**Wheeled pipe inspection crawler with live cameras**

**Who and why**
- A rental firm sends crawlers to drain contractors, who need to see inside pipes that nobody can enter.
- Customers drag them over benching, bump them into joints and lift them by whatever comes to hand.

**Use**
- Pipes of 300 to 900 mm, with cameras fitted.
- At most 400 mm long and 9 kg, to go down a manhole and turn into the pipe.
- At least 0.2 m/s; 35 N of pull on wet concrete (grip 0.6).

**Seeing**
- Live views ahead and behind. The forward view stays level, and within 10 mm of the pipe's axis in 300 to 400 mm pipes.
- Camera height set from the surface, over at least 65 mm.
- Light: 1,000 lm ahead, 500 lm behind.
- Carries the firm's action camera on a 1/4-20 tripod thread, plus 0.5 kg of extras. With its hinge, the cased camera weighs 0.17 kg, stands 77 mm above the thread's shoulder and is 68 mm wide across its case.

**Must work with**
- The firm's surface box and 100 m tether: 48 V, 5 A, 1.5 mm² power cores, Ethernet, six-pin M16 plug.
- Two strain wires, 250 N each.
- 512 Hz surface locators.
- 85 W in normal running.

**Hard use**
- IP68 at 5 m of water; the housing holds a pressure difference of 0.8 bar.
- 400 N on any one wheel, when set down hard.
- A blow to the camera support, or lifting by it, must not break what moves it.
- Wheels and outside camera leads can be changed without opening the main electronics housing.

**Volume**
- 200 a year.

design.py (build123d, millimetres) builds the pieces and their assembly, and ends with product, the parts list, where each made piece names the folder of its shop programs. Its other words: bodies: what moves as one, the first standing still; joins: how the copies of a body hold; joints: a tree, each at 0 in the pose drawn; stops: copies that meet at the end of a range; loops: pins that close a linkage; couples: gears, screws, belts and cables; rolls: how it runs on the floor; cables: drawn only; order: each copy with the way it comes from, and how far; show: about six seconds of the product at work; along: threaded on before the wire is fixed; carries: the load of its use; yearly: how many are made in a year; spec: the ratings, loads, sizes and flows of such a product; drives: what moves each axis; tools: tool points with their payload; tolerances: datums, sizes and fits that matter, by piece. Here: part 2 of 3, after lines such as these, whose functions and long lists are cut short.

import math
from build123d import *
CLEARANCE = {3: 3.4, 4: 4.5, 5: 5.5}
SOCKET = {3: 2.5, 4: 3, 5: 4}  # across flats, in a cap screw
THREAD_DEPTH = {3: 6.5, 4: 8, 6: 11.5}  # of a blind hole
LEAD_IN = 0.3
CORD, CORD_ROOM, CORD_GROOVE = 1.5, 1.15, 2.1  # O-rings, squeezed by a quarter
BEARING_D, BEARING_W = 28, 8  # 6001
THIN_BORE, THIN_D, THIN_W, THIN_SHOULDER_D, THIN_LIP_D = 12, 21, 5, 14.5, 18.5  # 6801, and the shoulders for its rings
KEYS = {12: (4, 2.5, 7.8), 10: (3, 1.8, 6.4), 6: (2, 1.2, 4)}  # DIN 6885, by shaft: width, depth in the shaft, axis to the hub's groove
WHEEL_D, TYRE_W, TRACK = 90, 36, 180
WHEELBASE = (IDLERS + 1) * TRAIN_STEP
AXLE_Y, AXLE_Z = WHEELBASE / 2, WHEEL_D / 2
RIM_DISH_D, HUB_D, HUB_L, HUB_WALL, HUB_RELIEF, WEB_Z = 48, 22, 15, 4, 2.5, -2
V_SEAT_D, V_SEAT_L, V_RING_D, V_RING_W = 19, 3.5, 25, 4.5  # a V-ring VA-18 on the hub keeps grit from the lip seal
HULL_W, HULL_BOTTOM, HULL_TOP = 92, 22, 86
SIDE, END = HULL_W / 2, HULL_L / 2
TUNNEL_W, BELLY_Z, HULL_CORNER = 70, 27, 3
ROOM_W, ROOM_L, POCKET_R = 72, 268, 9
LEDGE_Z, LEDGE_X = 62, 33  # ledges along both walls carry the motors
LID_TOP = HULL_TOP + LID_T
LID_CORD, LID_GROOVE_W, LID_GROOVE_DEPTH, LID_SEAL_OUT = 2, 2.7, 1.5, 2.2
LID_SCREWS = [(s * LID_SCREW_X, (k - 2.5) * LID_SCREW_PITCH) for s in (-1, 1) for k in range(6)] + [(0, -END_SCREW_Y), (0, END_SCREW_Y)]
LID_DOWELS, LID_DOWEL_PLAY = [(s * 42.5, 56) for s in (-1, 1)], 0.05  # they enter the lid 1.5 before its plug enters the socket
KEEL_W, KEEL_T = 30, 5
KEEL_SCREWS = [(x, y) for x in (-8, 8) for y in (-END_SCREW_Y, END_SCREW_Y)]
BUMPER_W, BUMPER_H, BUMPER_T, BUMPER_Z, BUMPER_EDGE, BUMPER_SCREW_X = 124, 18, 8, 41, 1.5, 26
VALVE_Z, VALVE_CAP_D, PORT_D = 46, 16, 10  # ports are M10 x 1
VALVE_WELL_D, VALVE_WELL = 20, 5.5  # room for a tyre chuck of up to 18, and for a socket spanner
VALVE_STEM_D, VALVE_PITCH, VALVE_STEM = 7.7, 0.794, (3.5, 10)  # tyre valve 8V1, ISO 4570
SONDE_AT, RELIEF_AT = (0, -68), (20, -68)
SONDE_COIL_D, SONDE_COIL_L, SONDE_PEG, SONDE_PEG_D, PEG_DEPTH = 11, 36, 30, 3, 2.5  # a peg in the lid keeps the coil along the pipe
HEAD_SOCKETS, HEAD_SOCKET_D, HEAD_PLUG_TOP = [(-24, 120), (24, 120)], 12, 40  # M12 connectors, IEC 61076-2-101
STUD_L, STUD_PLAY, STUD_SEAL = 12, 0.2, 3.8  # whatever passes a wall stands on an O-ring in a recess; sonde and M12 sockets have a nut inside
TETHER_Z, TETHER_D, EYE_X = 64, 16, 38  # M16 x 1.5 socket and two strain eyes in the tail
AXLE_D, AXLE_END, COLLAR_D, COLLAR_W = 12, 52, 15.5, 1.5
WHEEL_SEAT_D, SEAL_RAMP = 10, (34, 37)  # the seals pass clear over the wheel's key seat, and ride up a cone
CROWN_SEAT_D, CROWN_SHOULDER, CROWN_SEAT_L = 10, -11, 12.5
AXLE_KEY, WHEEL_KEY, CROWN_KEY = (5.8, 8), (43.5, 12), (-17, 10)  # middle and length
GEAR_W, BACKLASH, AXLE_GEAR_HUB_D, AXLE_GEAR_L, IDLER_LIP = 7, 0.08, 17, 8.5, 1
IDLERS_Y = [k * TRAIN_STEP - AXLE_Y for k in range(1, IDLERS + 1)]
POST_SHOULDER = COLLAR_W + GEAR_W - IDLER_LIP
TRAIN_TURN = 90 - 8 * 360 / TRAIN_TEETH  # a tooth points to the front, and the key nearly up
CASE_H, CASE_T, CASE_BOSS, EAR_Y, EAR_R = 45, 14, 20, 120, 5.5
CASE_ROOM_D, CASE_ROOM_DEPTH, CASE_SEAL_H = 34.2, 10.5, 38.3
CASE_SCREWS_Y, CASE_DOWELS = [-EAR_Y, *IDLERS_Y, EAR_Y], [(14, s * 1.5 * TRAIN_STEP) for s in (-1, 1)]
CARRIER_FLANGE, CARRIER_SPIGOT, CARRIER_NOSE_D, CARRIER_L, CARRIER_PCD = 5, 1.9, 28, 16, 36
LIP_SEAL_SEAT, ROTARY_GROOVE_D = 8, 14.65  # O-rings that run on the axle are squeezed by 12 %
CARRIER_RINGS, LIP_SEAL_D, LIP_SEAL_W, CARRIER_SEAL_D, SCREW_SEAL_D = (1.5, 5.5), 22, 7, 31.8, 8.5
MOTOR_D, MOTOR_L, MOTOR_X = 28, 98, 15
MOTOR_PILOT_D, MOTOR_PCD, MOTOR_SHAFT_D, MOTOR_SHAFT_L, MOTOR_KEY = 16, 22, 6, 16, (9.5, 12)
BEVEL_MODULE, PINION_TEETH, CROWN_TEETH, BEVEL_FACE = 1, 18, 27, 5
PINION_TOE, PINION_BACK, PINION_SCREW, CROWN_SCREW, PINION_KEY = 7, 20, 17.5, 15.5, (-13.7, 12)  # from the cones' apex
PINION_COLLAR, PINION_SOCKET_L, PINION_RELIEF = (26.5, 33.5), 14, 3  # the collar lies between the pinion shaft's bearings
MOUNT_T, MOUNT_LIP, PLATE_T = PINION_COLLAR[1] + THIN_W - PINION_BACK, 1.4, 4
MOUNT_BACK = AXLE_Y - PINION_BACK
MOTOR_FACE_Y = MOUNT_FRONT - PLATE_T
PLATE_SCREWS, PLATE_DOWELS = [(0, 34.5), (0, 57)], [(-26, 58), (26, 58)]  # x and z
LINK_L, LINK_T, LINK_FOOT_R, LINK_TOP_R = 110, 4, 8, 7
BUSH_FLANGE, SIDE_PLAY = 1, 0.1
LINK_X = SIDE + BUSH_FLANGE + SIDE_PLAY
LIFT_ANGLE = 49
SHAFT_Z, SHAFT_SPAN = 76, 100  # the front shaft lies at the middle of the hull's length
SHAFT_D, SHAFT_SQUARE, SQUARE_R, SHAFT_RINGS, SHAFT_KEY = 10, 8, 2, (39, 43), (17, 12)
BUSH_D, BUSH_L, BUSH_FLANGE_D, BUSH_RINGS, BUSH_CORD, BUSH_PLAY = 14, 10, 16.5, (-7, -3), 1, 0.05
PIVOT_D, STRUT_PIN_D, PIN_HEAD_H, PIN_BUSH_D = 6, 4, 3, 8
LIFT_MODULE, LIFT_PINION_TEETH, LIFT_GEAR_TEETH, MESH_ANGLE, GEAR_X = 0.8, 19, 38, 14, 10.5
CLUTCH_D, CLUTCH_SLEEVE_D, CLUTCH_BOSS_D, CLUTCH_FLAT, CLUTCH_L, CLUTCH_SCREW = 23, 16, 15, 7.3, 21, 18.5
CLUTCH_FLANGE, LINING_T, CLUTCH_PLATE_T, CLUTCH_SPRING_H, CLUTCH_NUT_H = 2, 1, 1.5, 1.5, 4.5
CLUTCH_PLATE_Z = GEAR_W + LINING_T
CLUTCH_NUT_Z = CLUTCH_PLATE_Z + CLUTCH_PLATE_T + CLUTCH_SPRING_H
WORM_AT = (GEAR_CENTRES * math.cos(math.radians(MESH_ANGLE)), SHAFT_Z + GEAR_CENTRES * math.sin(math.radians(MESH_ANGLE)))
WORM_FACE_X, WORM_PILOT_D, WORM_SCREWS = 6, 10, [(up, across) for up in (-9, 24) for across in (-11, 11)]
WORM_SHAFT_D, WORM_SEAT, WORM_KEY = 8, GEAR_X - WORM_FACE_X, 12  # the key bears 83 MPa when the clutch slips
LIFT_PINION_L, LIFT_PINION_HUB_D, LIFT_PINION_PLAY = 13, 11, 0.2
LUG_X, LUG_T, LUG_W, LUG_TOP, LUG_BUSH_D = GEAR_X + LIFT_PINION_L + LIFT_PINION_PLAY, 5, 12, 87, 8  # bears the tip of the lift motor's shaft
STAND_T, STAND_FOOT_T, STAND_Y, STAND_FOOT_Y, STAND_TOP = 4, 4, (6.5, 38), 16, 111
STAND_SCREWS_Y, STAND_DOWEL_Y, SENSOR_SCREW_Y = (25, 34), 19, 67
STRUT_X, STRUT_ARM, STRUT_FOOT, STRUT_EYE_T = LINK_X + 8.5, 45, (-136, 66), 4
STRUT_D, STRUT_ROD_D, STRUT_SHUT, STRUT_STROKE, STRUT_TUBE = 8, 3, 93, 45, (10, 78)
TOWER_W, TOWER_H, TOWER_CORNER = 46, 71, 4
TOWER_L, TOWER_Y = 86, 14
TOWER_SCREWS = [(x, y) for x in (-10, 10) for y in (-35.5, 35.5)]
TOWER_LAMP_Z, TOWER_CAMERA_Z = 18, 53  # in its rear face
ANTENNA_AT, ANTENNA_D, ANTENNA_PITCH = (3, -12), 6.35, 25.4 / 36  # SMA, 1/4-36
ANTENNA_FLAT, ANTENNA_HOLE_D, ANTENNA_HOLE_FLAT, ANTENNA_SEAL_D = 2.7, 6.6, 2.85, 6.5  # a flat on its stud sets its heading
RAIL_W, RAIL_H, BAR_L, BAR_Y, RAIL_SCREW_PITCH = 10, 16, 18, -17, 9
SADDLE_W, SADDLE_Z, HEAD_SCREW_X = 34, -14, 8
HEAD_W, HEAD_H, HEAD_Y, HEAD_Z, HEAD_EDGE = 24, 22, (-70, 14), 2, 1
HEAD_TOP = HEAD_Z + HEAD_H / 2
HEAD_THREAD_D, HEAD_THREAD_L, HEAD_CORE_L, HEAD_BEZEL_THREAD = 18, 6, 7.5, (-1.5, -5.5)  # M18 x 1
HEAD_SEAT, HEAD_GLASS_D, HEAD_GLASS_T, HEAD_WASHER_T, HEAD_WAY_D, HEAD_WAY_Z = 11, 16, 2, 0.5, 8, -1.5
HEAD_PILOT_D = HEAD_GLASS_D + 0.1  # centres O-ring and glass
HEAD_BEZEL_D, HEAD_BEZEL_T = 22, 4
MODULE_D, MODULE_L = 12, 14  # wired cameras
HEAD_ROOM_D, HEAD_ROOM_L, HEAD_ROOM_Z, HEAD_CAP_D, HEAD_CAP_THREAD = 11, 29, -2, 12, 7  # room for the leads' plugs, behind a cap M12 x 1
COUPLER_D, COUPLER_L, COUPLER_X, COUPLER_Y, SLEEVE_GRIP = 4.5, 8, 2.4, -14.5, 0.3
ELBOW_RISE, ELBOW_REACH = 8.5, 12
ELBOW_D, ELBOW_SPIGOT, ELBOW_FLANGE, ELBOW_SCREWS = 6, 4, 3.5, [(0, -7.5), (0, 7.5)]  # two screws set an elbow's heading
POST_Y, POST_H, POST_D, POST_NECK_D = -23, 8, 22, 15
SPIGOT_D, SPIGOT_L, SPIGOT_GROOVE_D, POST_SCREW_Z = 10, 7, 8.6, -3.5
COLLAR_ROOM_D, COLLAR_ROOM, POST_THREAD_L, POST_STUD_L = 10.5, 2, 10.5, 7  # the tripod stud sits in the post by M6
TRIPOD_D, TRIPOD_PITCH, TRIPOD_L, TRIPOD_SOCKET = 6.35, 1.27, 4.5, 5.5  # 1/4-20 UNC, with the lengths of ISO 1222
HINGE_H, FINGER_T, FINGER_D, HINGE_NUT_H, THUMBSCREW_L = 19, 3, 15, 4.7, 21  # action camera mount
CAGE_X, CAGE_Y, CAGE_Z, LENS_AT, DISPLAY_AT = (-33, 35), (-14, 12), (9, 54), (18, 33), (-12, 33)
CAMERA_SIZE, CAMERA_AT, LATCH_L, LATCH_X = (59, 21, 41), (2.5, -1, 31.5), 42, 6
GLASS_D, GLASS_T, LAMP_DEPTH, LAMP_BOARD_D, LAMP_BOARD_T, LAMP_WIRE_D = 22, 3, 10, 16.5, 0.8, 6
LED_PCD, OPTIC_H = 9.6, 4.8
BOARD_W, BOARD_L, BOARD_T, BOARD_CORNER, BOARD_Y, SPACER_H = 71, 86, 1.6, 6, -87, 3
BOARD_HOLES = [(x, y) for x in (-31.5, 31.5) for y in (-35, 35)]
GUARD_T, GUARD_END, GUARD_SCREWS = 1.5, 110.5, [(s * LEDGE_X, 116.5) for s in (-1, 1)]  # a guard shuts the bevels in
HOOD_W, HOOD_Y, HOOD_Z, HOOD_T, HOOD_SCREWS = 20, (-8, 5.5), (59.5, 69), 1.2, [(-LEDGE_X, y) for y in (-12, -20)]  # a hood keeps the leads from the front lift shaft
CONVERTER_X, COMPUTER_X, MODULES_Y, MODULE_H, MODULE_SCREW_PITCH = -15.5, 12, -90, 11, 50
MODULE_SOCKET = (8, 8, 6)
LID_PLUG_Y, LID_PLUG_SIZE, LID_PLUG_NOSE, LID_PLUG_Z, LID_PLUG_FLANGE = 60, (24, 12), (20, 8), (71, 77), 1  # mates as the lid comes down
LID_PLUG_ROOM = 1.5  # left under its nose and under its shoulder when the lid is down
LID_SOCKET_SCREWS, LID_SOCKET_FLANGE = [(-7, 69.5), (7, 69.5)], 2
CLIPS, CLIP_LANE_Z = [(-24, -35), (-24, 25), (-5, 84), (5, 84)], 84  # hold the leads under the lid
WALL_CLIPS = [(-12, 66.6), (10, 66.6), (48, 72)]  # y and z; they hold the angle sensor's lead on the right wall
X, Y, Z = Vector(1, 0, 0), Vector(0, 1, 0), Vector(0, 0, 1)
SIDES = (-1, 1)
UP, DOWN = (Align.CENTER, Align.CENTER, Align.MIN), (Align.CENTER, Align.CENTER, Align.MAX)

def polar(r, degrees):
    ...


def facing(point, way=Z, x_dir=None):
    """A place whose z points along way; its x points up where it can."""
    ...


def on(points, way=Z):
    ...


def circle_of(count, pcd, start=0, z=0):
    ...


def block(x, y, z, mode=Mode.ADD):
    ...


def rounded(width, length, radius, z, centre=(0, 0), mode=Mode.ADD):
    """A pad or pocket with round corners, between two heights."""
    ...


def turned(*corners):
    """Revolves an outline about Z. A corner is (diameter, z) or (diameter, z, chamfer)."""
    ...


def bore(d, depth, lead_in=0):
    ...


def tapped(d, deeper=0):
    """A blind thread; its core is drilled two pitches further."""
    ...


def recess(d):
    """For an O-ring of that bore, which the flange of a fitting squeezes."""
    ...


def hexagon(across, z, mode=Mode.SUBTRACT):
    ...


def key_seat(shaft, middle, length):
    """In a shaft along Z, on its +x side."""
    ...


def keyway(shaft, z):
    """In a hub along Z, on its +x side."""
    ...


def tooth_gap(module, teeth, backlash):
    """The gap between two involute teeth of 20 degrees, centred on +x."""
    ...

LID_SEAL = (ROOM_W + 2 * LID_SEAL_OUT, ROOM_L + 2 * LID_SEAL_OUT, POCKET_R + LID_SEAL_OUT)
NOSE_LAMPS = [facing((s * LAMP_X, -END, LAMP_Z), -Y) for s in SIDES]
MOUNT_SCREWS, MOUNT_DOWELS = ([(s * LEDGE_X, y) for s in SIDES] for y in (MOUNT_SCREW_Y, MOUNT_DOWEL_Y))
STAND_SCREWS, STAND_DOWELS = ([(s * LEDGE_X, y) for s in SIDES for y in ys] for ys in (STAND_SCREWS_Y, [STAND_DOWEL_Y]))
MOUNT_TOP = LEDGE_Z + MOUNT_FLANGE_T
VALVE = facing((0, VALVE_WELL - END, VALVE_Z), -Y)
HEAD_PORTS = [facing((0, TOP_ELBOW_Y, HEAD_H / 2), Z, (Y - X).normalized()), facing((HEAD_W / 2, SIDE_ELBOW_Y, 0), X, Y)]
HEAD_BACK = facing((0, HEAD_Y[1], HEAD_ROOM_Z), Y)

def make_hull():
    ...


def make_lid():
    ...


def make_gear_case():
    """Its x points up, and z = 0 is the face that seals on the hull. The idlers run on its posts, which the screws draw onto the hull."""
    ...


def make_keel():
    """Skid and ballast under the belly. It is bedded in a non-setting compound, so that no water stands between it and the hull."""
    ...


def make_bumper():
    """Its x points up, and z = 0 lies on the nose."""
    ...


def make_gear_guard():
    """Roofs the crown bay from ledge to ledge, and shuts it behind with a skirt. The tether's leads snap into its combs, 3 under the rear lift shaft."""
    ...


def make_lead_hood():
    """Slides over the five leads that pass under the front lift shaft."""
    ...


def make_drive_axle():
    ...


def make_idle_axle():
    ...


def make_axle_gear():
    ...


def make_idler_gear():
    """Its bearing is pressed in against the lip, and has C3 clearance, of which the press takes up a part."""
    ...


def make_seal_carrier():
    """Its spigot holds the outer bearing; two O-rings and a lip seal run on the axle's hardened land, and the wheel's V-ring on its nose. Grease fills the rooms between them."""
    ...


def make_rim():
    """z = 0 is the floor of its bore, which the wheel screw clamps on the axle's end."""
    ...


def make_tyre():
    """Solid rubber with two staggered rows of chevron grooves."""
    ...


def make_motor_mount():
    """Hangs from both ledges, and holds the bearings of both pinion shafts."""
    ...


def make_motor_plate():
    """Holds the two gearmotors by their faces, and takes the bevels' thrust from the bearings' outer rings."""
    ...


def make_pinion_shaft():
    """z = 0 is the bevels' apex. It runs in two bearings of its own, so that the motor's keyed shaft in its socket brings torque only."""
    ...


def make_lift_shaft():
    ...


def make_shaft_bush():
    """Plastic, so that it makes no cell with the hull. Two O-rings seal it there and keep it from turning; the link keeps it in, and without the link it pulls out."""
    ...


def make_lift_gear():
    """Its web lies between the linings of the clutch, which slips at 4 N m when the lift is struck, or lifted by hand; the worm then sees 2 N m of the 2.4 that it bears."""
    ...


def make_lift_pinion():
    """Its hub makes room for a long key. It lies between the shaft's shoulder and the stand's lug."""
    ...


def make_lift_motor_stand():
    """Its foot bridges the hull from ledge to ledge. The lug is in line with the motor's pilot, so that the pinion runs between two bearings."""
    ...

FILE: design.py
def make_camera_head():
    """Sealed housing of the driving camera, whose axis is y. The camera's tails go back through the way, and those of the elbows down their ports;
    they are plugged together at the open back, and pushed into the room. So a lead is changed without touching the camera."""
    front, back = HEAD_Y
    with BuildPart() as head:
        block((-HEAD_W / 2, HEAD_W / 2), HEAD_Y, (-HEAD_H / 2, HEAD_H / 2))
        chamfer(head.edges().group_by(Axis.Z)[-1], HEAD_EDGE)
        with on([(0, front, 0)], -Y):
            bore(HEAD_THREAD_D, HEAD_THREAD_L)
            bore(HEAD_THREAD_D - 1, HEAD_CORE_L)
            bore(HEAD_PILOT_D, HEAD_SEAT)
            bore(MODULE_D + 0.1, HEAD_SEAT + MODULE_L)
        with on([(0, front, HEAD_WAY_Z)], -Y):
            bore(HEAD_WAY_D, back - front - HEAD_ROOM_L)
        with Locations(HEAD_BACK):
            bore(HEAD_ROOM_D, HEAD_ROOM_L)
            bore(HEAD_CAP_D, HEAD_CAP_THREAD)
            recess(HEAD_CAP_D)
        with on([(0, POST_Y, HEAD_H / 2)]):
            bore(SPIGOT_D, SPIGOT_L, LEAD_IN)
        with on([(HEAD_W / 2, POST_Y, HEAD_H / 2 + POST_SCREW_Z)], X):
            bore(3, HEAD_W / 2)
        with Locations(*HEAD_PORTS):
            bore(ELBOW_D + STUD_PLAY, HEAD_W / 2)
            recess(ELBOW_D)
            with Locations(*ELBOW_SCREWS):
                tapped(3, deeper=-1)
        with on([(s * HEAD_SCREW_X, BAR_Y, -HEAD_H / 2) for s in SIDES], -Z):
            tapped(4)
    return head.part


HEAD_BEZEL_L = HEAD_SEAT - CORD_ROOM - HEAD_GLASS_T - HEAD_WASHER_T


def make_head_bezel():
    """A knurled ring whose nose presses the glass onto its O-ring through a slip washer; its mouth opens for a field of 60 degrees."""
    near, far = HEAD_BEZEL_THREAD
    with BuildPart() as bezel:
        turned((MODULE_D, -HEAD_BEZEL_L), (HEAD_GLASS_D, -HEAD_BEZEL_L, LEAD_IN), (HEAD_GLASS_D, far), (HEAD_THREAD_D, far, 0.6), (HEAD_THREAD_D, near), (HEAD_THREAD_D - 1.5, near), (HEAD_THREAD_D - 1.5, 0),
               (HEAD_BEZEL_D, 0), (HEAD_BEZEL_D, HEAD_BEZEL_T, 0.5), (HEAD_BEZEL_D - 2.5, HEAD_BEZEL_T), (MODULE_D + 2.5, 0), (MODULE_D, 0.5 - HEAD_BEZEL_L))
    return bezel.part


def make_mount_post():
    """Its spigot turns in the head to aim the camera, and a set screw in the groove locks it. Its top is the shoulder of the tripod screw."""
    fit, tip, low, high = SPIGOT_D - 0.04, 0.2 - SPIGOT_L, POST_SCREW_Z - 1.5, POST_SCREW_Z + 1.5
    with BuildPart() as post:
        turned((0, tip), (fit, tip, LEAD_IN), (fit, low), (SPIGOT_GROOVE_D, low), (SPIGOT_GROOVE_D, high), (fit, high), (fit, 0),
               (POST_NECK_D, 0), (POST_NECK_D, 1.5), (POST_D, 1.5, 0.5), (POST_D, 5, 0.5), (POST_NECK_D, 5),
               (POST_NECK_D, POST_H), (0, POST_H))
        with on([(0, 0, POST_H)]):
            bore(COLLAR_ROOM_D, COLLAR_ROOM)
            tapped(6, deeper=POST_THREAD_L - THREAD_DEPTH[6])
    return post.part


# ================================================================ boards
def make_control_board():
    with BuildPart() as board:
        rounded(BOARD_W, BOARD_L, BOARD_CORNER, (0, BOARD_T))
        with on([(*p, BOARD_T) for p in BOARD_HOLES]):
            bore(3.2, BOARD_T)
    return board.part


def make_lamp_board():
    with BuildPart() as board:
        Cylinder(LAMP_BOARD_D / 2, LAMP_BOARD_T, align=UP)
    return board.part


# ================================================================ standard parts
def make_cap_screw(d, length):
    with BuildPart() as screw:
        turned((0, -length), (d, -length, 0.12 * d), (d, 0), (1.5 * d + 1, 0), (1.5 * d + 1, d, 0.1 * d), (0, d))
        hexagon(SOCKET[d], (0.45 * d, d))
    return screw.part


def make_button_screw(d, length):
    with BuildPart() as screw:
        with BuildSketch(Plane.XZ):
            with BuildLine():
                Polyline((0.38 * d, 0.55 * d), (0, 0.55 * d), (0, -length), (0.38 * d, -length), (d / 2, 0.12 * d - length), (d / 2, 0), (0.95 * d, 0), (0.95 * d, 0.08 * d))
                RadiusArc((0.38 * d, 0.55 * d), (0.95 * d, 0.08 * d), 1.1 * d)
            make_face()
        revolve(axis=Axis.Z)
        hexagon(0.6 * d, (0.2 * d, d))
    return screw.part


def make_countersunk_screw(d, length):
    with BuildPart() as screw:
        turned((0, -length), (d, -length, 0.1 * d), (d, -0.62 * d), (2.24 * d, 0), (0, 0))
        hexagon(0.625 * d, (-0.44 * d, 0))
    return screw.part


def make_set_screw(d, length):
    with BuildPart() as screw:
        turned((0, -length), (d, -length, 0.12 * d), (d, 0), (0, 0))
        hexagon(d / 2, (-0.4 * length, 0))
    return screw.part


def make_ring(inside, outside, height, edge=None):
    """Washers, spacers and bearing rings."""
    corner = (edge,) if edge else ()
    with BuildPart() as ring:
        turned((inside, 0, *corner), (outside, 0, *corner), (outside, height, *corner), (inside, height, *corner))
    return ring.part


def make_disc(d, height, edge=LEAD_IN):
    """Dowels and glasses."""
    with BuildPart() as disc:
        turned((0, 0), (d, 0, edge), (d, height, edge), (0, height))
    return disc.part


def make_nut(d, across, height):
    with BuildPart() as nut:
        hexagon(across, (0, height), Mode.ADD)
        Hole(d / 2)
    return nut.part


def make_key(shaft, length):
    """DIN 6885 A, lying as in a shaft along Z."""
    width, depth, _ = KEYS[shaft]
    with BuildPart() as key:
        with BuildSketch(Plane((shaft / 2 - depth, 0, 0), Z, X)):
            SlotOverall(length, width)
        extrude(amount=width)
    return key.part


def make_o_ring(inside, cord=CORD):
    with BuildPart() as ring:
        Torus((inside + cord) / 2, cord / 2)
    return ring.part


def make_cord_seal(width, length, radius, cord):
    """A large O-ring as it lies in its groove."""
    with BuildPart() as seal:
        with BuildSketch(mode=Mode.PRIVATE) as plan:
            RectangleRounded(width, length, radius) if 2 * radius < width else SlotOverall(length, width, rotation=90)
        with BuildSketch(Plane.XZ):
            with Locations((width / 2, 0)):
                Circle(cord / 2)
        sweep(path=plan.wire())
    return seal.part


def make_lip_seal():
    with BuildPart() as seal:
        turned((AXLE_D + 1, 0), (LIP_SEAL_D, 0, LEAD_IN), (LIP_SEAL_D, LIP_SEAL_W), (19.5, LIP_SEAL_W), (19.5, 1.5), (15.5, 1.5), (14.5, 6), (13, 6), (AXLE_D - 0.3, 4.8), (AXLE_D + 1, 3))
    return seal.part


def make_v_ring():
    """z = 0 is its back, on the hub's shoulder. Free, it has a bore of 16 and is 5.5 wide; it is drawn a little into its seat and into the face that its lip runs on."""
    inside, lip = V_SEAT_D - 0.5, -0.4 - V_RING_W
    with BuildPart() as ring:
        turned((inside, 0), (V_RING_D - 1.5, 0), (V_RING_D, -2.6), (V_SEAT_D + 1.6, -2.6), (V_RING_D, 0.3 - V_RING_W), (V_RING_D, lip), (V_RING_D - 1.5, lip), (inside, -3.2))
    return ring.part


def make_pivot_bush():
    with BuildPart() as bush:
        turned((PIVOT_D, 0, 0.2), (12, 0), (12, BUSH_FLANGE), (PIN_BUSH_D, BUSH_FLANGE), (PIN_BUSH_D, BUSH_FLANGE + LINK_T, LEAD_IN), (PIVOT_D, BUSH_FLANGE + LINK_T, LEAD_IN))
    return bush.part


def make_bevel_gear(teeth, mate, bore_d, hub_d, back, screw_d, screw_at, first_gap):
    """The apex of its cone is the origin, and its hub lies toward -z."""
    cone, length = math.atan2(teeth, mate), BEVEL_MODULE * math.hypot(teeth, mate) / 2
    slope, normal, small = Vector(math.sin(cone), 0, -math.cos(cone)), Vector(math.cos(cone), 0, math.sin(cone)), 1 - BEVEL_FACE / length
    rim = [(slope * length + normal * h * BEVEL_MODULE) * f for h, f in ((-2.2, 1), (1, 1), (1, small), (-1.6, small))]
    virtual = teeth / math.cos(cone)
    gap = Plane(slope * length - normal * BEVEL_MODULE * virtual / 2, normal, -slope) * tooth_gap(BEVEL_MODULE, virtual, 0.12).face()
    with BuildPart() as gear:
        turned((bore_d, -back, LEAD_IN), (hub_d, -back), (hub_d, rim[0].Z), *[(2 * p.X, p.Z) for p in rim], (bore_d, rim[-1].Z))
        cutter = loft([scale(gap, f, about=(0, 0, 0), mode=Mode.PRIVATE).face() for f in (1.03, small - 0.05)], ruled=True, mode=Mode.PRIVATE)
        with PolarLocations(0, teeth, start_angle=first_gap):
            add(cutter, mode=Mode.SUBTRACT)
        with on([(hub_d / 2, 0, -screw_at)], X):
            bore(screw_d, hub_d / 2)
        keyway(bore_d, (-back, 0))
    return gear.part


def make_drive_motor():
    """Planetary gearbox, motor and encoder; z = 0 is the mounting face."""
    with BuildPart() as motor:
        turned((0, -MOTOR_L), (25, -MOTOR_L, 1), (25, -86), (MOTOR_D - 1, -86, 0.5), (MOTOR_D - 1, -40), (MOTOR_D, -40), (MOTOR_D, 0), (MOTOR_PILOT_D, 0), (MOTOR_PILOT_D, 2, LEAD_IN),
               (MOTOR_SHAFT_D + 0.04, 2), (MOTOR_SHAFT_D + 0.04, -10), (10.1, -10), (10.1, -12), (0, -12))
        with Locations(*circle_of(4, MOTOR_PCD, 45)):
            bore(3, 7.5)
    return motor.part


def make_drive_motor_shaft():
    """With the flange of the last planet carrier, which keeps it in the gearbox."""
    with BuildPart() as shaft:
        turned((0, -12), (10, -12), (10, -10.05), (MOTOR_SHAFT_D, -10.05), (MOTOR_SHAFT_D, MOTOR_SHAFT_L, LEAD_IN), (0, MOTOR_SHAFT_L))
        key_seat(MOTOR_SHAFT_D, *MOTOR_KEY)
    return shaft.part


def make_lift_motor_shaft():
    tip = LUG_X + LUG_T - WORM_FACE_X
    with BuildPart() as shaft:
        turned((0, -12), (WORM_SHAFT_D, -12), (WORM_SHAFT_D, WORM_SEAT), (MOTOR_SHAFT_D, WORM_SEAT), (MOTOR_SHAFT_D, tip, LEAD_IN), (0, tip))
        key_seat(MOTOR_SHAFT_D, WORM_SEAT + LIFT_PINION_L / 2, WORM_KEY)
    return shaft.part


def clutch_flat(z):
    block((-CLUTCH_D, -CLUTCH_FLAT), (-CLUTCH_D, CLUTCH_D), z, Mode.SUBTRACT)


def make_clutch_hub():
    """Keyed to the lift shaft; a flat on its sleeve turns the pressure plate."""
    sleeve = CLUTCH_NUT_Z + CLUTCH_NUT_H + 0.5
    with BuildPart() as hub:
        turned((SHAFT_D, 0, LEAD_IN), (CLUTCH_D, 0), (CLUTCH_D, CLUTCH_FLANGE), (CLUTCH_SLEEVE_D, CLUTCH_FLANGE), (CLUTCH_SLEEVE_D, sleeve),
               (CLUTCH_BOSS_D, sleeve), (CLUTCH_BOSS_D, CLUTCH_L, 0.5), (SHAFT_D, CLUTCH_L, LEAD_IN))
        clutch_flat((GEAR_W, CLUTCH_L))
        keyway(SHAFT_D, (0, CLUTCH_L))
        with on([(0, -CLUTCH_BOSS_D / 2, CLUTCH_SCREW)], -Y):
            bore(3, CLUTCH_BOSS_D / 2)
    return hub.part


def make_clutch_plate():
    with BuildPart() as plate:
        with BuildSketch():
            Circle(CLUTCH_D / 2)
            Circle(CLUTCH_SLEEVE_D / 2 + 0.05, mode=Mode.SUBTRACT)
            with Locations((-CLUTCH_FLAT - 1.05, 0)):
                Rectangle(2, 8)
        extrude(amount=CLUTCH_PLATE_T)
    return plate.part


def make_clutch_spring():
    """A disc spring as the nut presses it, with 580 N."""
    way = CLUTCH_SLEEVE_D + 0.2
    with BuildPart() as spring:
        turned((CLUTCH_D, 0), (CLUTCH_D, 1), (way + 1, CLUTCH_SPRING_H), (way, CLUTCH_SPRING_H), (way, CLUTCH_SPRING_H - 1), (CLUTCH_D - 1, 0))
    return spring.part


def make_lift_motor():
    """Worm gearbox 46 x 32, motor and encoder; the motor points along +x, and z = 0 is the mounting face."""
    with BuildPart() as motor:
        rounded(46, 32, 2, (-21.5, 0), (8, 0))
        Cylinder(WORM_PILOT_D / 2, 2, align=UP)
        with on([(31, 0, -10.75)], X):
            Cylinder(12.2, 31, align=UP)
            Cylinder(11, 39, align=UP)
        with on([(0, 0, 2)]):
            bore(WORM_SHAFT_D + 0.04, 14)
        with Locations(*WORM_SCREWS):
            bore(3, 7.5)
    return motor.part


def make_angle_sensor():
    """On the rear lift shaft, which is z; its arm lies on the motor mount."""
    seat, reach = MOUNT_TOP - SHAFT_Z, SHAFT_SPAN - SENSOR_SCREW_Y
    with BuildPart() as sensor:
        Cylinder(9.3, 8)
        block((seat, seat + 4), (0, reach + 4), (-4, 4))
        Hole(7.55)
        with on([(seat + 4, reach, 0)], X):
            bore(CLEARANCE[3], 4)
    return sensor.part


def make_sensor_rotor():
    with BuildPart() as rotor:
        turned((SHAFT_D, -4, LEAD_IN), (15, -4), (15, 4), (SHAFT_D, 4, LEAD_IN))
        keyway(SHAFT_D, (-4, 4))
    return rotor.part


def strut_eye():
    with on([(0, 0, 0)], X):
        Cylinder(STRUT_D / 2, STRUT_EYE_T)
    block((-STRUT_EYE_T / 2, STRUT_EYE_T / 2), (-2.5, 2.5), (0, STRUT_TUBE[0]))
    with on([(STRUT_EYE_T / 2, 0, 0)], X):
        bore(STRUT_PIN_D + 0.1, STRUT_EYE_T)


def make_strut_tube():
    """From its eye along +z."""
    near, far = STRUT_TUBE
    inner = far - 18 - STRUT_STROKE
    with BuildPart() as tube:
        strut_eye()
        turned((0, near), (STRUT_D, near, 1), (STRUT_D, far, 1), (STRUT_ROD_D + 0.05, far), (STRUT_ROD_D + 0.05, far - 12), (6.05, far - 12), (6.05, inner), (0, inner))
    return tube.part


def make_strut_rod():
    """From its eye along +z, with the piston."""
    end = STRUT_SHUT + STRUT_STROKE - STRUT_TUBE[1] + 18
    with BuildPart() as rod:
        strut_eye()
        turned((0, STRUT_TUBE[0]), (STRUT_ROD_D, STRUT_TUBE[0]), (STRUT_ROD_D, end - 6), (6, end - 6), (6, end), (0, end))
    return rod.part


def make_module(width, length, sockets):
    """A cased converter or computer on its base plate, with a keyed socket on top for each lead."""
    with BuildPart() as module:
        rounded(width, length, 2, (0, MODULE_H))
        with Locations(*[(*p, MODULE_H) for p in sockets.values()]):
            Box(*MODULE_SOCKET, align=UP)
        with on([(0, s * MODULE_SCREW_PITCH / 2, MODULE_H) for s in SIDES]):
            bore(CLEARANCE[3], MODULE_H)
    return module.part


def keyed_nose(grow, z, mode):
    """The D-shaped shell of the lid's connector, which mates one way only."""
    width, length = (size + 2 * grow for size in LID_PLUG_NOSE)
    with BuildSketch(Plane.XY.offset(z[0])) as outline:
        with Locations((0, LID_PLUG_Y)):
            Trapezoid(width, length, 80)
        fillet(outline.vertices(), 1.5 + grow)
    extrude(outline.sketch, z[1] - z[0], mode=mode)


def make_lid_plug():
    """All the leads of lid and tower end in it. It floats sideways on a steel bracket under the tower's rear screws."""
    screws = [(x, TOWER_Y + y) for x, y in TOWER_SCREWS if y > 0]
    with BuildPart() as plug:
        keyed_nose(0, LID_PLUG_Z, Mode.ADD)
        chamfer(plug.edges().group_by(Axis.Z)[0], 0.8)
        rounded(*LID_PLUG_SIZE, 1, (LID_PLUG_Z[1], HULL_TOP), (0, LID_PLUG_Y))
        block((-15, 15), (screws[0][1] - 4, LID_PLUG_Y), (HULL_TOP - LID_PLUG_FLANGE, HULL_TOP))
        with on([(*p, HULL_TOP) for p in screws]):
            bore(CLEARANCE[4], LID_PLUG_FLANGE)
    return plug.part


def make_lid_socket():
    """Stands on the motor mount. The plug goes 4.5 into it, and meets neither its floor nor its rim."""
    with BuildPart() as socket:
        rounded(*LID_PLUG_SIZE, 1, (MOUNT_TOP, LID_PLUG_Z[1] - LID_PLUG_ROOM), (0, LID_PLUG_Y))
        block((-LID_PLUG_SIZE[0] / 2, LID_PLUG_SIZE[0] / 2), (LID_PLUG_Y, MOUNT_BACK), (MOUNT_TOP, MOUNT_TOP + LID_SOCKET_FLANGE))
        keyed_nose(0.05, (LID_PLUG_Z[0] - LID_PLUG_ROOM, LID_PLUG_Z[1]), Mode.SUBTRACT)
        with on([(*p, MOUNT_TOP + LID_SOCKET_FLANGE) for p in LID_SOCKET_SCREWS]):
            bore(CLEARANCE[3], LID_SOCKET_FLANGE)
    return socket.part


def make_lead_clip():
    """z = 0 sticks to the lid or the wall, and the lead runs along y."""
    with BuildPart() as clip:
        rounded(9, 9, 1, (-0.8, 0))
        block((-2.2, 2.2), (-2, 2), (-4, 0))
        with on([(0, 2, CLIP_LANE_Z - HULL_TOP)], Y):
            bore(2.2, 4)
    return clip.part


def make_lamp_optic():
    """Three collimators under one face; each has a hollow for its LED."""
    with BuildPart() as optic:
        turned((0, OPTIC_H - 1), (LAMP_BOARD_D, OPTIC_H - 1), (LAMP_BOARD_D, OPTIC_H), (0, OPTIC_H))
        with Locations(*circle_of(3, LED_PCD, 90)):
            Cone(2.9, 3.4, OPTIC_H - 1, align=UP)
            Cylinder(2.6, 2.8, align=UP, mode=Mode.SUBTRACT)
    return optic.part


def make_camera_module():
    """z = 0 is its front. A rubber hood round the lens lies on the glass, and keeps the ring's light out."""
    with BuildPart() as module:
        turned((0, -MODULE_L), (MODULE_D, -MODULE_L, LEAD_IN), (MODULE_D, 0), (8.5, 0), (8.5, CORD_ROOM), (7.5, CORD_ROOM), (7.5, 0), (5, -1.5), (0, -1.5))
    return module.part


def make_fill_valve():
    """A tyre valve on a hexagon of 13; z = 0 is the floor of its well."""
    root, tip = VALVE_STEM
    with BuildPart() as valve:
        turned((0, -9), (PORT_D, -9, 0.6), (PORT_D, 0), (15, 0), (15, 1), (VALVE_STEM_D, 1), (VALVE_STEM_D, tip, 0.5), (5, tip), (5, tip - 2), (0, tip - 2))
        hexagon(13, (1, root), Mode.ADD)
    return valve.part


def make_valve_cap():
    """It is turned with a hexagon key, and ends behind the bumper's face."""
    (root, tip), top = VALVE_STEM, VALVE_WELL + BUMPER_T - 0.5
    with BuildPart() as cap:
        turned((VALVE_STEM_D, root), (VALVE_CAP_D, root, 0.5), (VALVE_CAP_D, top, 0.8), (0, top), (0, tip + 0.5), (VALVE_STEM_D, tip + 0.5))
        hexagon(8, (top - 1.8, top))
    return cap.part


def make_relief_valve():
    with BuildPart() as valve:
        turned((0, -7), (PORT_D, -7, 0.6), (PORT_D, 0), (11, 0), (11, 6), (13, 6), (13, 18, 2), (0, 18))
        hexagon(13, (0, 4), Mode.ADD)
    return valve.part


def make_sonde():
    """The oscillator stands on the stud; the ferrite coil lies behind it, along the pipe."""
    with BuildPart() as sonde:
        turned((0, -STUD_L), (PORT_D, -STUD_L, 0.6), (PORT_D, 0), (16, 0), (16, 4, 1), (13, 4), (13, 21, 2.5), (0, 21))
        with on([(0, 0, SONDE_COIL_D / 2 + 0.5)], Y):
            Cylinder(SONDE_COIL_D / 2, SONDE_COIL_L, align=UP)
        with Locations((0, SONDE_PEG)):
            Cylinder(3, 3, align=UP)
            Cylinder(SONDE_PEG_D / 2, PEG_DEPTH - 0.5, align=DOWN)
    return sonde.part


def make_head_socket():
    with BuildPart() as socket:
        turned((0, -STUD_L), (HEAD_SOCKET_D, -STUD_L, 0.6), (HEAD_SOCKET_D, 14, 0.6), (8.3, 14), (8.3, 6), (0, 6))
        hexagon(18, (0, 4), Mode.ADD)
    return socket.part


def make_head_plug():
    """Moulded onto a lead of the head; it is drawn with its coupling nut screwed home on the socket."""
    with BuildPart() as plug:
        turned((0, 6), (8.2, 6, LEAD_IN), (8.2, 14), (HEAD_SOCKET_D, 14), (HEAD_SOCKET_D, 7), (15, 7, 0.6), (15, 18, 0.6), (11, 18), (11, 30), (7, HEAD_PLUG_TOP), (0, HEAD_PLUG_TOP))
    return plug.part


def make_elbow():
    """Moulded onto a lead of the head, whose cores go on through its spigot to a small plug. Its outlet points along +x."""
    with BuildPart() as elbow:
        turned((0, -ELBOW_SPIGOT), (ELBOW_D, -ELBOW_SPIGOT, 0.5), (ELBOW_D, 0), (12, 0), (12, ELBOW_FLANGE), (9, ELBOW_FLANGE), (9, ELBOW_RISE + 5, 2), (0, ELBOW_RISE + 5))
        with BuildSketch():
            SlotCenterPoint((0, 0), ELBOW_SCREWS[1], 6.4)
        extrude(amount=ELBOW_FLANGE)
        with on([(0, 0, ELBOW_RISE)], X):
            Cylinder(4, ELBOW_REACH, align=UP)
        with on([(*p, ELBOW_FLANGE) for p in ELBOW_SCREWS]):
            bore(CLEARANCE[3], ELBOW_FLANGE)
    return elbow.part


def make_plug_sleeve():
    """Foam round the camera's two plugs, so that they neither rattle nor chafe in the head; it is drawn a little into what it presses."""
    with BuildPart() as sleeve:
        Cylinder((HEAD_ROOM_D + SLEEVE_GRIP) / 2, COUPLER_L, align=UP)
        with on([(0, s * COUPLER_X, COUPLER_L) for s in SIDES]):
            bore(COUPLER_D - SLEEVE_GRIP, COUPLER_L)
    return sleeve.part


def make_head_cap():
    with BuildPart() as cap:
        turned((0, -5.5), (HEAD_CAP_D, -5.5, 0.6), (HEAD_CAP_D, 0), (18, 0), (18, 2.5, 0.5), (0, 2.5))
        hexagon(6, (-1.5, 2.5))
    return cap.part


def make_tripod_stud():
    """z = 0 is the post's top. The collar is screwed home below it, so that what is mounted seats on the post."""
    seat = -COLLAR_ROOM
    with BuildPart() as stud:
        turned((0, seat - POST_STUD_L), (6, seat - POST_STUD_L, 0.6), (6, seat), (COLLAR_ROOM_D - 0.5, seat), (COLLAR_ROOM_D - 0.5, -0.5), (TRIPOD_D, -0.5), (TRIPOD_D, TRIPOD_L, 0.6), (0, TRIPOD_L))
        hexagon(3, (TRIPOD_L - 2.5, TRIPOD_L))
    return stud.part


def make_tether_socket():
    with BuildPart() as socket:
        turned((0, -18), (13, -18), (13, -13), (TETHER_D, -13, 0.8), (TETHER_D, 0), (20, 0), (20, 20, 1), (14, 20), (14, 8), (0, 8))
        hexagon(22, (0, 5), Mode.ADD)
        with Locations(*circle_of(6, 8, z=8)):
            Cylinder(0.75, 8, align=UP)
    return socket.part


def make_eye_bolt():
    with BuildPart() as eye:
        turned((0, -10), (6, -10, 0.6), (6, 0), (13, 0), (13, 2), (7, 6), (0, 6))
        with on([(0, 0, 13)], X):
            Torus(8, 2.5)
    return eye.part

def make_antenna():
    """A right-angle stub that points along -x, across the pipe and clear of the rising head."""
    with BuildPart() as antenna:
        turned((0, -8), (ANTENNA_D, -8, 0.5), (ANTENNA_D, 0), (13, 0), (13, 1.5, LEAD_IN), (6, 1.5), (6, 14, 1), (0, 14))
        block((ANTENNA_FLAT, ANTENNA_D), (-ANTENNA_D, ANTENNA_D), (-8, -CORD_ROOM), Mode.SUBTRACT)
        hexagon(8, (0, 5), Mode.ADD)
        with on([(0, 0, 11)], -X):
            Cylinder(2.5, 31, align=UP)
    return antenna.part


def fingers(places, root):
    """The fingers of the camera hinge, from its axis to the height root."""
    for x in places:
        with on([(x, 0, 0)], X):
            Cylinder(FINGER_D / 2, FINGER_T)
        block((x - FINGER_T / 2, x + FINGER_T / 2), (-FINGER_D / 2, FINGER_D / 2), sorted((0, root)))
    with on([(FINGER_D, 0, 0)], X):
        bore(5.2, 2 * FINGER_D)


def make_tripod_adapter():
    """The origin is on the hinge; its fingers are drawn as the thumbscrew clamps them."""
    half = 2.5 * FINGER_T
    with BuildPart() as adapter:
        turned((0, -HINGE_H), (POST_D, -HINGE_H, 0.5), (POST_D, 4 - HINGE_H, 1), (0, 4 - HINGE_H))
        block((-half, half), (-FINGER_D / 2, FINGER_D / 2), (-HINGE_H, -8.5))
        with on([(-half, 0, 0)], -X):
            Cone(6.5, 5.5, HINGE_NUT_H, align=UP)
        with BuildSketch(Plane((-half, 0, 0), Z, -X)):
            RegularPolygon(4.05, 6, major_radius=False)
        extrude(amount=HINGE_NUT_H, mode=Mode.SUBTRACT)
        fingers((-2 * FINGER_T, 0, 2 * FINGER_T), -8.5)
        with on([(0, 0, -HINGE_H)], -Z):
            bore(TRIPOD_D, TRIPOD_SOCKET)
    return adapter.part


def make_thumbscrew():
    with BuildPart() as screw:
        turned((0, -THUMBSCREW_L), (5, -THUMBSCREW_L, 0.5), (5, 0), (9, 0), (9, 4), (7, 6), (7, 12), (10, 25), (10, 32, 1), (0, 32))
        with BuildSketch(Plane.XZ) as wing:
            Polygon((0, 20), (4, 20), (7.5, 27), (7.5, 32), (0, 32), align=None)
        blade = extrude(amount=1.5, both=True, mode=Mode.PRIVATE)
        with PolarLocations(0, 4):
            add(blade)
    return screw.part


def front_pad(centre, size, radius, y, mode=Mode.ADD):
    """A rounded pad on the action camera, seen from its front."""
    with BuildSketch(Plane.XZ.offset(-y[1])) as outline:
        with Locations(centre):
            RectangleRounded(*size, radius)
    extrude(outline.sketch, y[1] - y[0], mode=mode)


CAMERA_FACE = CAMERA_AT[1] - CAMERA_SIZE[1] / 2


def camera_body(mode):
    front_pad(CAMERA_AT[::2], CAMERA_SIZE[::2], 3, (CAMERA_FACE, CAMERA_FACE + CAMERA_SIZE[1]), mode)
    with on([(LENS_AT[0], CAMERA_FACE, LENS_AT[1])], -Y):
        Cylinder(11, 6, align=UP, mode=mode)


def make_action_camera():
    with BuildPart() as camera:
        camera_body(Mode.ADD)
        front_pad(DISPLAY_AT, (24, 26), 1.5, (CAMERA_FACE, CAMERA_FACE + 1), Mode.SUBTRACT)
        with on([(LENS_AT[0], CAMERA_FACE - 6, LENS_AT[1])], -Y):
            bore(14, 1, 1)
    return camera.part


def make_camera_display():
    with BuildPart() as display:
        front_pad(DISPLAY_AT, (24, 26), 1.5, (CAMERA_FACE, CAMERA_FACE + 1))
    return display.part


def latch_pins(mode):
    with on([(LATCH_X, y, CAGE_Z[1] + 2) for y in (-6, 6)], X):
        Cylinder(1, LATCH_L, mode=mode)


def make_camera_case():
    (left, right), (low, high) = CAGE_X, CAGE_Z
    with BuildPart() as case:
        front_pad(((left + right) / 2, (low + high) / 2), (right - left, high - low), 5, CAGE_Y)
        fillet(case.edges().filter_by(Plane.XZ), 1.5)
        front_pad(CAMERA_AT[::2], (CAMERA_SIZE[0] - 2, CAMERA_SIZE[2] - 2), 2, (CAGE_Y[0], CAMERA_FACE), Mode.SUBTRACT)
        front_pad(LENS_AT, (28, 32), 4, (CAGE_Y[0], CAMERA_FACE))
        camera_body(Mode.SUBTRACT)
        with on([(-22, 0, high)]):
            Cylinder(4.5, 3, align=UP)
        with Locations((LATCH_X, 0, high)):
            with GridLocations(LATCH_L + 2, 12, 2, 2):
                Box(2, 4, 3.5, align=UP)
        latch_pins(Mode.ADD)
        fingers((-FINGER_T, FINGER_T), low + 1)
    return case.part


def make_lens_port():
    with BuildPart() as port:
        front_pad(LENS_AT, (32, 34), 5, (CAGE_Y[0] - 7, CAGE_Y[0]))
        chamfer(port.edges().group_by(Axis.Y)[0], 1)
        with on([(LENS_AT[0], CAGE_Y[0] - 7, LENS_AT[1])], -Y):
            bore(22, 7, 0.8)
    return port.part


def make_case_latch():
    with BuildPart() as latch:
        rounded(LATCH_L, 21, 2, (CAGE_Z[1], CAGE_Z[1] + 4), (LATCH_X, 0))
        chamfer(latch.edges().group_by(Axis.Z)[-1], 0.5)
        latch_pins(Mode.SUBTRACT)
    return latch.part


# ================================================================ places in the assembly
def outward(s, x, y, z, turn=0):
    """On side s, with its z pointing out and its x up, then turned toward the front."""
    return facing((s * x, y, z), X * s) * Rot(0, 0, s * turn)


def link_point(shaft_y, arm, angle=LIFT_ANGLE):
    return Vector(0, shaft_y - polar(arm, angle).X, SHAFT_Z + polar(arm, angle).Y)


CORNERS = [(s, y) for s in SIDES for y in (-AXLE_Y, AXLE_Y)]  # left front, left rear, right front, right rear
HUBS = [outward(s, SIDE, y, AXLE_Z) for s, y in CORNERS]
AXLES = [outward(s, SIDE, y, AXLE_Z, TRAIN_TURN) for s, y in CORNERS]
CASES = [outward(s, SIDE, 0, AXLE_Z) for s in SIDES]
IDLER_POSTS = [outward(s, SIDE, y, AXLE_Z, TRAIN_TURN) for s in SIDES for y in IDLERS_Y]  # from the front
CARRIERS = [hub * Pos(0, 0, CASE_BOSS) for hub in HUBS]
MOTORS = [facing((s * MOTOR_X, MOTOR_FACE_Y, AXLE_Z), Y) for s in SIDES]
MOTOR_SHAFTS = [motor * Rot(0, 0, 180 / PINION_TEETH * (s < 0) + s * TRAIN_TURN * CROWN_TEETH / PINION_TEETH) for motor, s in zip(MOTORS, SIDES)]
PINIONS = [shaft * Pos(0, 0, AXLE_Y - MOTOR_FACE_Y) for shaft in MOTOR_SHAFTS]
CROWNS = [outward(-s, -MOTOR_X, AXLE_Y, AXLE_Z, TRAIN_TURN) for s in SIDES]
SHAFTS = [outward(1, 0, y, SHAFT_Z, 90 - LIFT_ANGLE) for y in (0, SHAFT_SPAN)]
LINKS = [(s, y) for y in (0, SHAFT_SPAN) for s in SIDES]  # front left, front right, rear left, rear right
LINK_FEET = [outward(s, LINK_X, y, SHAFT_Z, 90 - LIFT_ANGLE) for s, y in LINKS]
BUSHES = [outward(s, SIDE, y, SHAFT_Z) for s, y in LINKS]
CLUTCH = SHAFTS[0] * Pos(0, 0, GEAR_X)
LINK_TOPS = [foot * Pos(LINK_L, 0, SIDE - LINK_X) for foot in LINK_FEET]
WORM = outward(1, WORM_FACE_X, *WORM_AT)
LIFT_RATIO = LIFT_GEAR_TEETH / LIFT_PINION_TEETH
WORM_SHAFT = WORM * Rot(0, 0, MESH_ANGLE + 90 + 180 / LIFT_PINION_TEETH - (180 - LIFT_ANGLE - MESH_ANGLE) * LIFT_RATIO)
STRUT_LOW, STRUT_HIGH = Vector(0, *STRUT_FOOT), link_point(0, STRUT_ARM)
STRUT_WAY, STRUT_L = (STRUT_HIGH - STRUT_LOW).normalized(), (STRUT_HIGH - STRUT_LOW).length
STRUT_TOPS = [foot * Pos(STRUT_ARM, 0, LINK_T) for foot in LINK_FEET[:2]]
BRACKETS = [outward(s, SIDE, *STRUT_FOOT) for s in SIDES]
TOWER = Pos(0, TOWER_Y, LID_TOP)
WINDOWS = NOSE_LAMPS + [TOWER * facing((0, TOWER_L / 2, z), Y) for z in (TOWER_LAMP_Z, TOWER_CAMERA_Z)]
PLATFORM = Pos(link_point(0, LINK_L))
LENS = PLATFORM * facing((0, HEAD_Y[0], HEAD_Z), -Y)
POST = PLATFORM * Pos(0, POST_Y, HEAD_TOP)
HINGE = POST * Pos(0, 0, POST_H + HINGE_H)
HEAD = PLATFORM * Pos(0, 0, HEAD_Z)
ELBOWS = [HEAD * port for port in HEAD_PORTS]
COUPLERS = [HEAD * facing((s * COUPLER_X, COUPLER_Y, HEAD_ROOM_Z), Y) for s in SIDES]
ANTENNA = TOWER * Pos(*ANTENNA_AT, TOWER_H)
TETHER = facing((0, END, TETHER_Z), Y)
CLIP_PLACES = [Pos(*p, HULL_TOP) for p in CLIPS] + [facing((ROOM_W / 2, y, z), X) for y, z in WALL_CLIPS]


def placed(piece, places):
    return [place * piece for place in places]


def lifted(places, z):
    return [place * Pos(0, 0, z) for place in places]


def above(points, z):
    return [Pos(*p, z) for p in points]


if __name__ == "__main__":
    bearings = lifted(HUBS, -BEARING_W) + lifted(HUBS, COLLAR_W + AXLE_GEAR_L)
    idler_bearings = lifted(IDLER_POSTS, POST_SHOULDER - THIN_W)
    pinion_bearings = [pinion * Pos(0, 0, -z) for pinion in PINIONS for z in (PINION_COLLAR[0], PINION_COLLAR[1] + THIN_W)]
    assembly = Compound(children=[
        Location() * make_hull(),  # Hull-1
        Pos(0, 0, HULL_TOP) * make_lid(),  # Lid-1
        Pos(0, 0, HULL_TOP - LID_GROOVE_DEPTH / 2) * make_cord_seal(*LID_SEAL, LID_CORD),  # Lid seal-1
        *placed(make_button_screw(3, 10), above(LID_SCREWS, LID_TOP)),  # Lid screw
        *placed(make_disc(3, 12), above(LID_DOWELS, HULL_TOP - 6)),  # Lid dowel
        Pos(0, 0, BELLY_Z - KEEL_T) * make_keel(),  # Keel-1
        *placed(make_countersunk_screw(4, 12), [facing((*p, BELLY_Z - KEEL_T), -Z) for p in KEEL_SCREWS]),  # Keel screw
        facing((0, -END, BUMPER_Z), -Y) * make_bumper(),  # Bumper-1
        *placed(make_cap_screw(4, 10), [facing((s * BUMPER_SCREW_X, 4 - END - BUMPER_T, BUMPER_Z), -Y) for s in SIDES]),  # Bumper screw
        VALVE * make_fill_valve(),  # Fill valve-1
        VALVE * Pos(0, 0, -CORD_ROOM / 2) * make_o_ring(PORT_D),  # Valve seal-1
        VALVE * make_valve_cap(),  # Valve cap-1
        TETHER * make_tether_socket(),  # Tether socket-1
        TETHER * Pos(0, 0, -CORD_ROOM / 2) * make_o_ring(TETHER_D),  # Tether seal-1
        *placed(make_eye_bolt(), [facing((s * EYE_X, END, AXLE_Z), Y, X) for s in SIDES]),  # Strain eye
        Pos(*SONDE_AT, LID_TOP) * make_sonde(),  # Sonde-1
        Pos(*SONDE_AT, LID_TOP - CORD_ROOM / 2) * make_o_ring(PORT_D),  # Sonde seal-1
        facing((*SONDE_AT, HULL_TOP), -Z) * make_nut(PORT_D, 16, 5),  # Sonde nut-1
        Pos(*RELIEF_AT, LID_TOP) * make_relief_valve(),  # Relief valve-1
        *placed(make_head_socket(), above(HEAD_SOCKETS, LID_TOP)),  # Head socket
        *placed(make_o_ring(HEAD_SOCKET_D), above(HEAD_SOCKETS, LID_TOP - CORD_ROOM / 2)),  # Socket seal
        *placed(make_nut(HEAD_SOCKET_D, 18, 6), [facing((*p, HULL_TOP), -Z) for p in HEAD_SOCKETS]),  # Socket nut
        *placed(make_head_plug(), above(HEAD_SOCKETS, LID_TOP)),  # Head plug
        Location() * make_lid_plug(),  # Lid plug-1
        Location() * make_lid_socket(),  # Lid socket-1
        *placed(make_cap_screw(3, 8), above(LID_SOCKET_SCREWS, MOUNT_TOP + LID_SOCKET_FLANGE)),  # Socket screw
        *placed(make_lead_clip(), CLIP_PLACES),  # Lead clip
        Location() * make_gear_guard(),  # Gear guard-1
        Location() * make_lead_hood(),  # Lead hood-1
        *placed(make_button_screw(3, 6), above(GUARD_SCREWS + HOOD_SCREWS, LEDGE_Z + GUARD_T)),  # Guard screw
        # axles, gear trains and wheels
        *placed(make_idle_axle(), AXLES[::2]),  # Idle axle
        *placed(make_drive_axle(), AXLES[1::2]),  # Drive axle
        *placed(make_ring(AXLE_D, 17.1, BEARING_W, LEAD_IN), bearings),  # Bearing inner ring
        *placed(make_ring(17.2, BEARING_D, BEARING_W, LEAD_IN), bearings),  # Bearing outer ring
        *placed(make_key(AXLE_D, AXLE_KEY[1]), lifted(AXLES, AXLE_KEY[0])),  # Axle key
        *placed(make_axle_gear(), lifted(AXLES, COLLAR_W)),  # Axle gear
        *placed(make_idler_gear(), lifted(IDLER_POSTS, COLLAR_W)),  # Idler gear
        *placed(make_ring(THIN_BORE, 14.9, THIN_W, LEAD_IN), idler_bearings),  # Idler bearing inner ring
        *placed(make_ring(15, THIN_D, THIN_W, LEAD_IN), idler_bearings),  # Idler bearing outer ring
        *placed(make_ring(THIN_BORE + 0.2, THIN_SHOULDER_D, POST_SHOULDER - THIN_W), IDLER_POSTS),  # Idler spacer
        *placed(make_disc(4, 12), [case * Pos(*p, -6) for case in CASES for p in CASE_DOWELS]),  # Case dowel
        *placed(make_gear_case(), CASES),  # Gear case
        *placed(make_cord_seal(CASE_SEAL_H, WHEELBASE + CASE_SEAL_H, CASE_SEAL_H / 2, CORD), lifted(CASES, CORD_ROOM / 2)),  # Case seal
        *placed(make_o_ring(5), lifted(IDLER_POSTS, CORD_ROOM / 2)),  # Screw seal
        *placed(make_cap_screw(4, 16), [case * Pos(0, y, CASE_T - 4) for case in CASES for y in CASE_SCREWS_Y]),  # Case screw
        *placed(make_seal_carrier(), CARRIERS),  # Seal carrier
        *placed(make_o_ring(BEARING_D), lifted(CARRIERS, -CORD_ROOM / 2)),  # Carrier seal
        *placed(make_o_ring(AXLE_D), [carrier * Pos(0, 0, z) for carrier in CARRIERS for z in CARRIER_RINGS]),  # Axle O-ring
        *placed(make_lip_seal(), lifted(CARRIERS, LIP_SEAL_SEAT)),  # Lip seal
        *placed(make_v_ring(), lifted(AXLES, AXLE_END - HUB_L + V_SEAT_L)),  # V-ring
        *placed(make_button_screw(3, 10), [carrier * p for carrier in CARRIERS for p in circle_of(4, CARRIER_PCD, 45, CARRIER_FLANGE)]),  # Carrier screw
        *placed(make_key(WHEEL_SEAT_D, WHEEL_KEY[1]), lifted(AXLES, WHEEL_KEY[0])),  # Wheel key
        *placed(make_rim(), lifted(AXLES, AXLE_END)),  # Rim
        *placed(make_tyre(), [facing((s * TRACK / 2, y, AXLE_Z), -X) for s, y in CORNERS]),  # Tyre
        *placed(make_ring(4.3, 12, 1), lifted(AXLES, AXLE_END + HUB_WALL)),  # Wheel washer
        *placed(make_button_screw(4, 12), lifted(AXLES, AXLE_END + HUB_WALL + 1)),  # Wheel screw
        # wheel drives
        Location() * make_motor_mount(),  # Motor mount-1
        *placed(make_cap_screw(3, 10), above(MOUNT_SCREWS, MOUNT_TOP)),  # Mount screw
        *placed(make_disc(3, 10), above(MOUNT_DOWELS + STAND_DOWELS, LEDGE_Z - 6)),  # Ledge dowel
        Location() * make_motor_plate(),  # Motor plate-1
        *placed(make_disc(3, 10), [facing((x, MOTOR_FACE_Y, z), Y) for x, z in PLATE_DOWELS]),  # Plate dowel
        *placed(make_cap_screw(3, 10), [facing((x, MOTOR_FACE_Y, z), -Y) for x, z in PLATE_SCREWS]),  # Plate screw
        *placed(make_drive_motor(), MOTORS),  # Drive motor
        *placed(make_drive_motor_shaft(), MOTOR_SHAFTS),  # Drive motor shaft
        *placed(make_key(MOTOR_SHAFT_D, MOTOR_KEY[1]), lifted(MOTOR_SHAFTS, MOTOR_KEY[0])),  # Motor key
        *placed(make_countersunk_screw(3, 10), [motor * p for motor in MOTORS for p in circle_of(4, MOTOR_PCD, 45, PLATE_T)]),  # Motor screw
        *placed(make_pinion_shaft(), PINIONS),  # Pinion shaft
        *placed(make_ring(THIN_BORE, 14.9, THIN_W, LEAD_IN), pinion_bearings),  # Pinion bearing inner ring
        *placed(make_ring(15, THIN_D, THIN_W, LEAD_IN), pinion_bearings),  # Pinion bearing outer ring
        *placed(make_key(MOTOR_SHAFT_D, PINION_KEY[1]), lifted(PINIONS, PINION_KEY[0])),  # Pinion key
        *placed(make_bevel_gear(PINION_TEETH, CROWN_TEETH, MOTOR_SHAFT_D, 14, PINION_BACK, 3, PINION_SCREW, 0), PINIONS),  # Bevel pinion
        *placed(make_set_screw(3, 3), [pinion * facing((6.8, 0, -PINION_SCREW), X) for pinion in PINIONS]),  # Pinion set screw
        *placed(make_key(CROWN_SEAT_D, CROWN_KEY[1]), lifted(AXLES[1::2], CROWN_KEY[0])),  # Crown key
        *placed(make_bevel_gear(CROWN_TEETH, PINION_TEETH, CROWN_SEAT_D, 20, SIDE + CROWN_SHOULDER - MOTOR_X, 4, CROWN_SCREW, -90), CROWNS),  # Crown gear
        *placed(make_set_screw(4, 4), [crown * facing((10.2, 0, -CROWN_SCREW), X) for crown in CROWNS]),  # Crown set screw
        # lift drive
        *placed(make_lift_shaft(), SHAFTS),  # Lift shaft
        *placed(make_key(SHAFT_D, SHAFT_KEY[1]), lifted(SHAFTS, SHAFT_KEY[0])),  # Shaft key
        *placed(make_o_ring(7.5), [shaft * Pos(0, 0, s * z) for shaft in SHAFTS for s in SIDES for z in SHAFT_RINGS]),  # Shaft O-ring
        *placed(make_shaft_bush(), BUSHES),  # Shaft bush
        *placed(make_o_ring(BUSH_D - 1.5 * BUSH_CORD, BUSH_CORD), [bush * Pos(0, 0, z) for bush in BUSHES for z in BUSH_RINGS]),  # Bush O-ring
        CLUTCH * make_lift_gear(),  # Lift gear-1
        CLUTCH * make_clutch_hub(),  # Clutch hub-1
        *placed(make_ring(CLUTCH_SLEEVE_D + 0.1, CLUTCH_D, LINING_T), [CLUTCH * Pos(0, 0, z) for z in (CLUTCH_FLANGE, GEAR_W)]),  # Clutch lining
        CLUTCH * Pos(0, 0, CLUTCH_PLATE_Z) * make_clutch_plate(),  # Clutch plate-1
        CLUTCH * Pos(0, 0, CLUTCH_PLATE_Z + CLUTCH_PLATE_T) * make_clutch_spring(),  # Clutch disc spring-1
        CLUTCH * Pos(0, 0, CLUTCH_NUT_Z) * make_nut(CLUTCH_SLEEVE_D, 20, CLUTCH_NUT_H),  # Clutch nut-1
        CLUTCH * facing((0, -SHAFT_D / 2 - 2.98, CLUTCH_SCREW), -Y) * make_set_screw(3, 3),  # Clutch set screw-1
        WORM_SHAFT * Pos(0, 0, WORM_SEAT) * make_lift_pinion(),  # Lift pinion-1
        WORM_SHAFT * Pos(0, 0, WORM_SEAT + LIFT_PINION_L / 2) * make_key(MOTOR_SHAFT_D, WORM_KEY),  # Lift pinion key-1
        outward(1, LUG_X, *WORM_AT) * make_ring(MOTOR_SHAFT_D + 0.04, LUG_BUSH_D, LUG_T, LEAD_IN),  # Lug bush-1
        Location() * make_lift_motor_stand(),  # Lift motor stand-1
        *placed(make_cap_screw(3, 8), above(STAND_SCREWS, LEDGE_Z + STAND_FOOT_T)),  # Stand screw
        WORM * make_lift_motor(),  # Lift motor-1
        WORM_SHAFT * make_lift_motor_shaft(),  # Lift motor shaft-1
        *placed(make_countersunk_screw(3, 10), [WORM * p for p in above(WORM_SCREWS, STAND_T)]),  # Lift motor screw
        outward(1, SHAFT_KEY[0], SHAFT_SPAN, SHAFT_Z) * make_angle_sensor(),  # Angle sensor-1
        SHAFTS[1] * Pos(0, 0, SHAFT_KEY[0]) * make_sensor_rotor(),  # Sensor rotor-1
        Pos(SHAFT_KEY[0], SENSOR_SCREW_Y, MOUNT_TOP + 4) * make_cap_screw(3, 8),  # Sensor screw-1
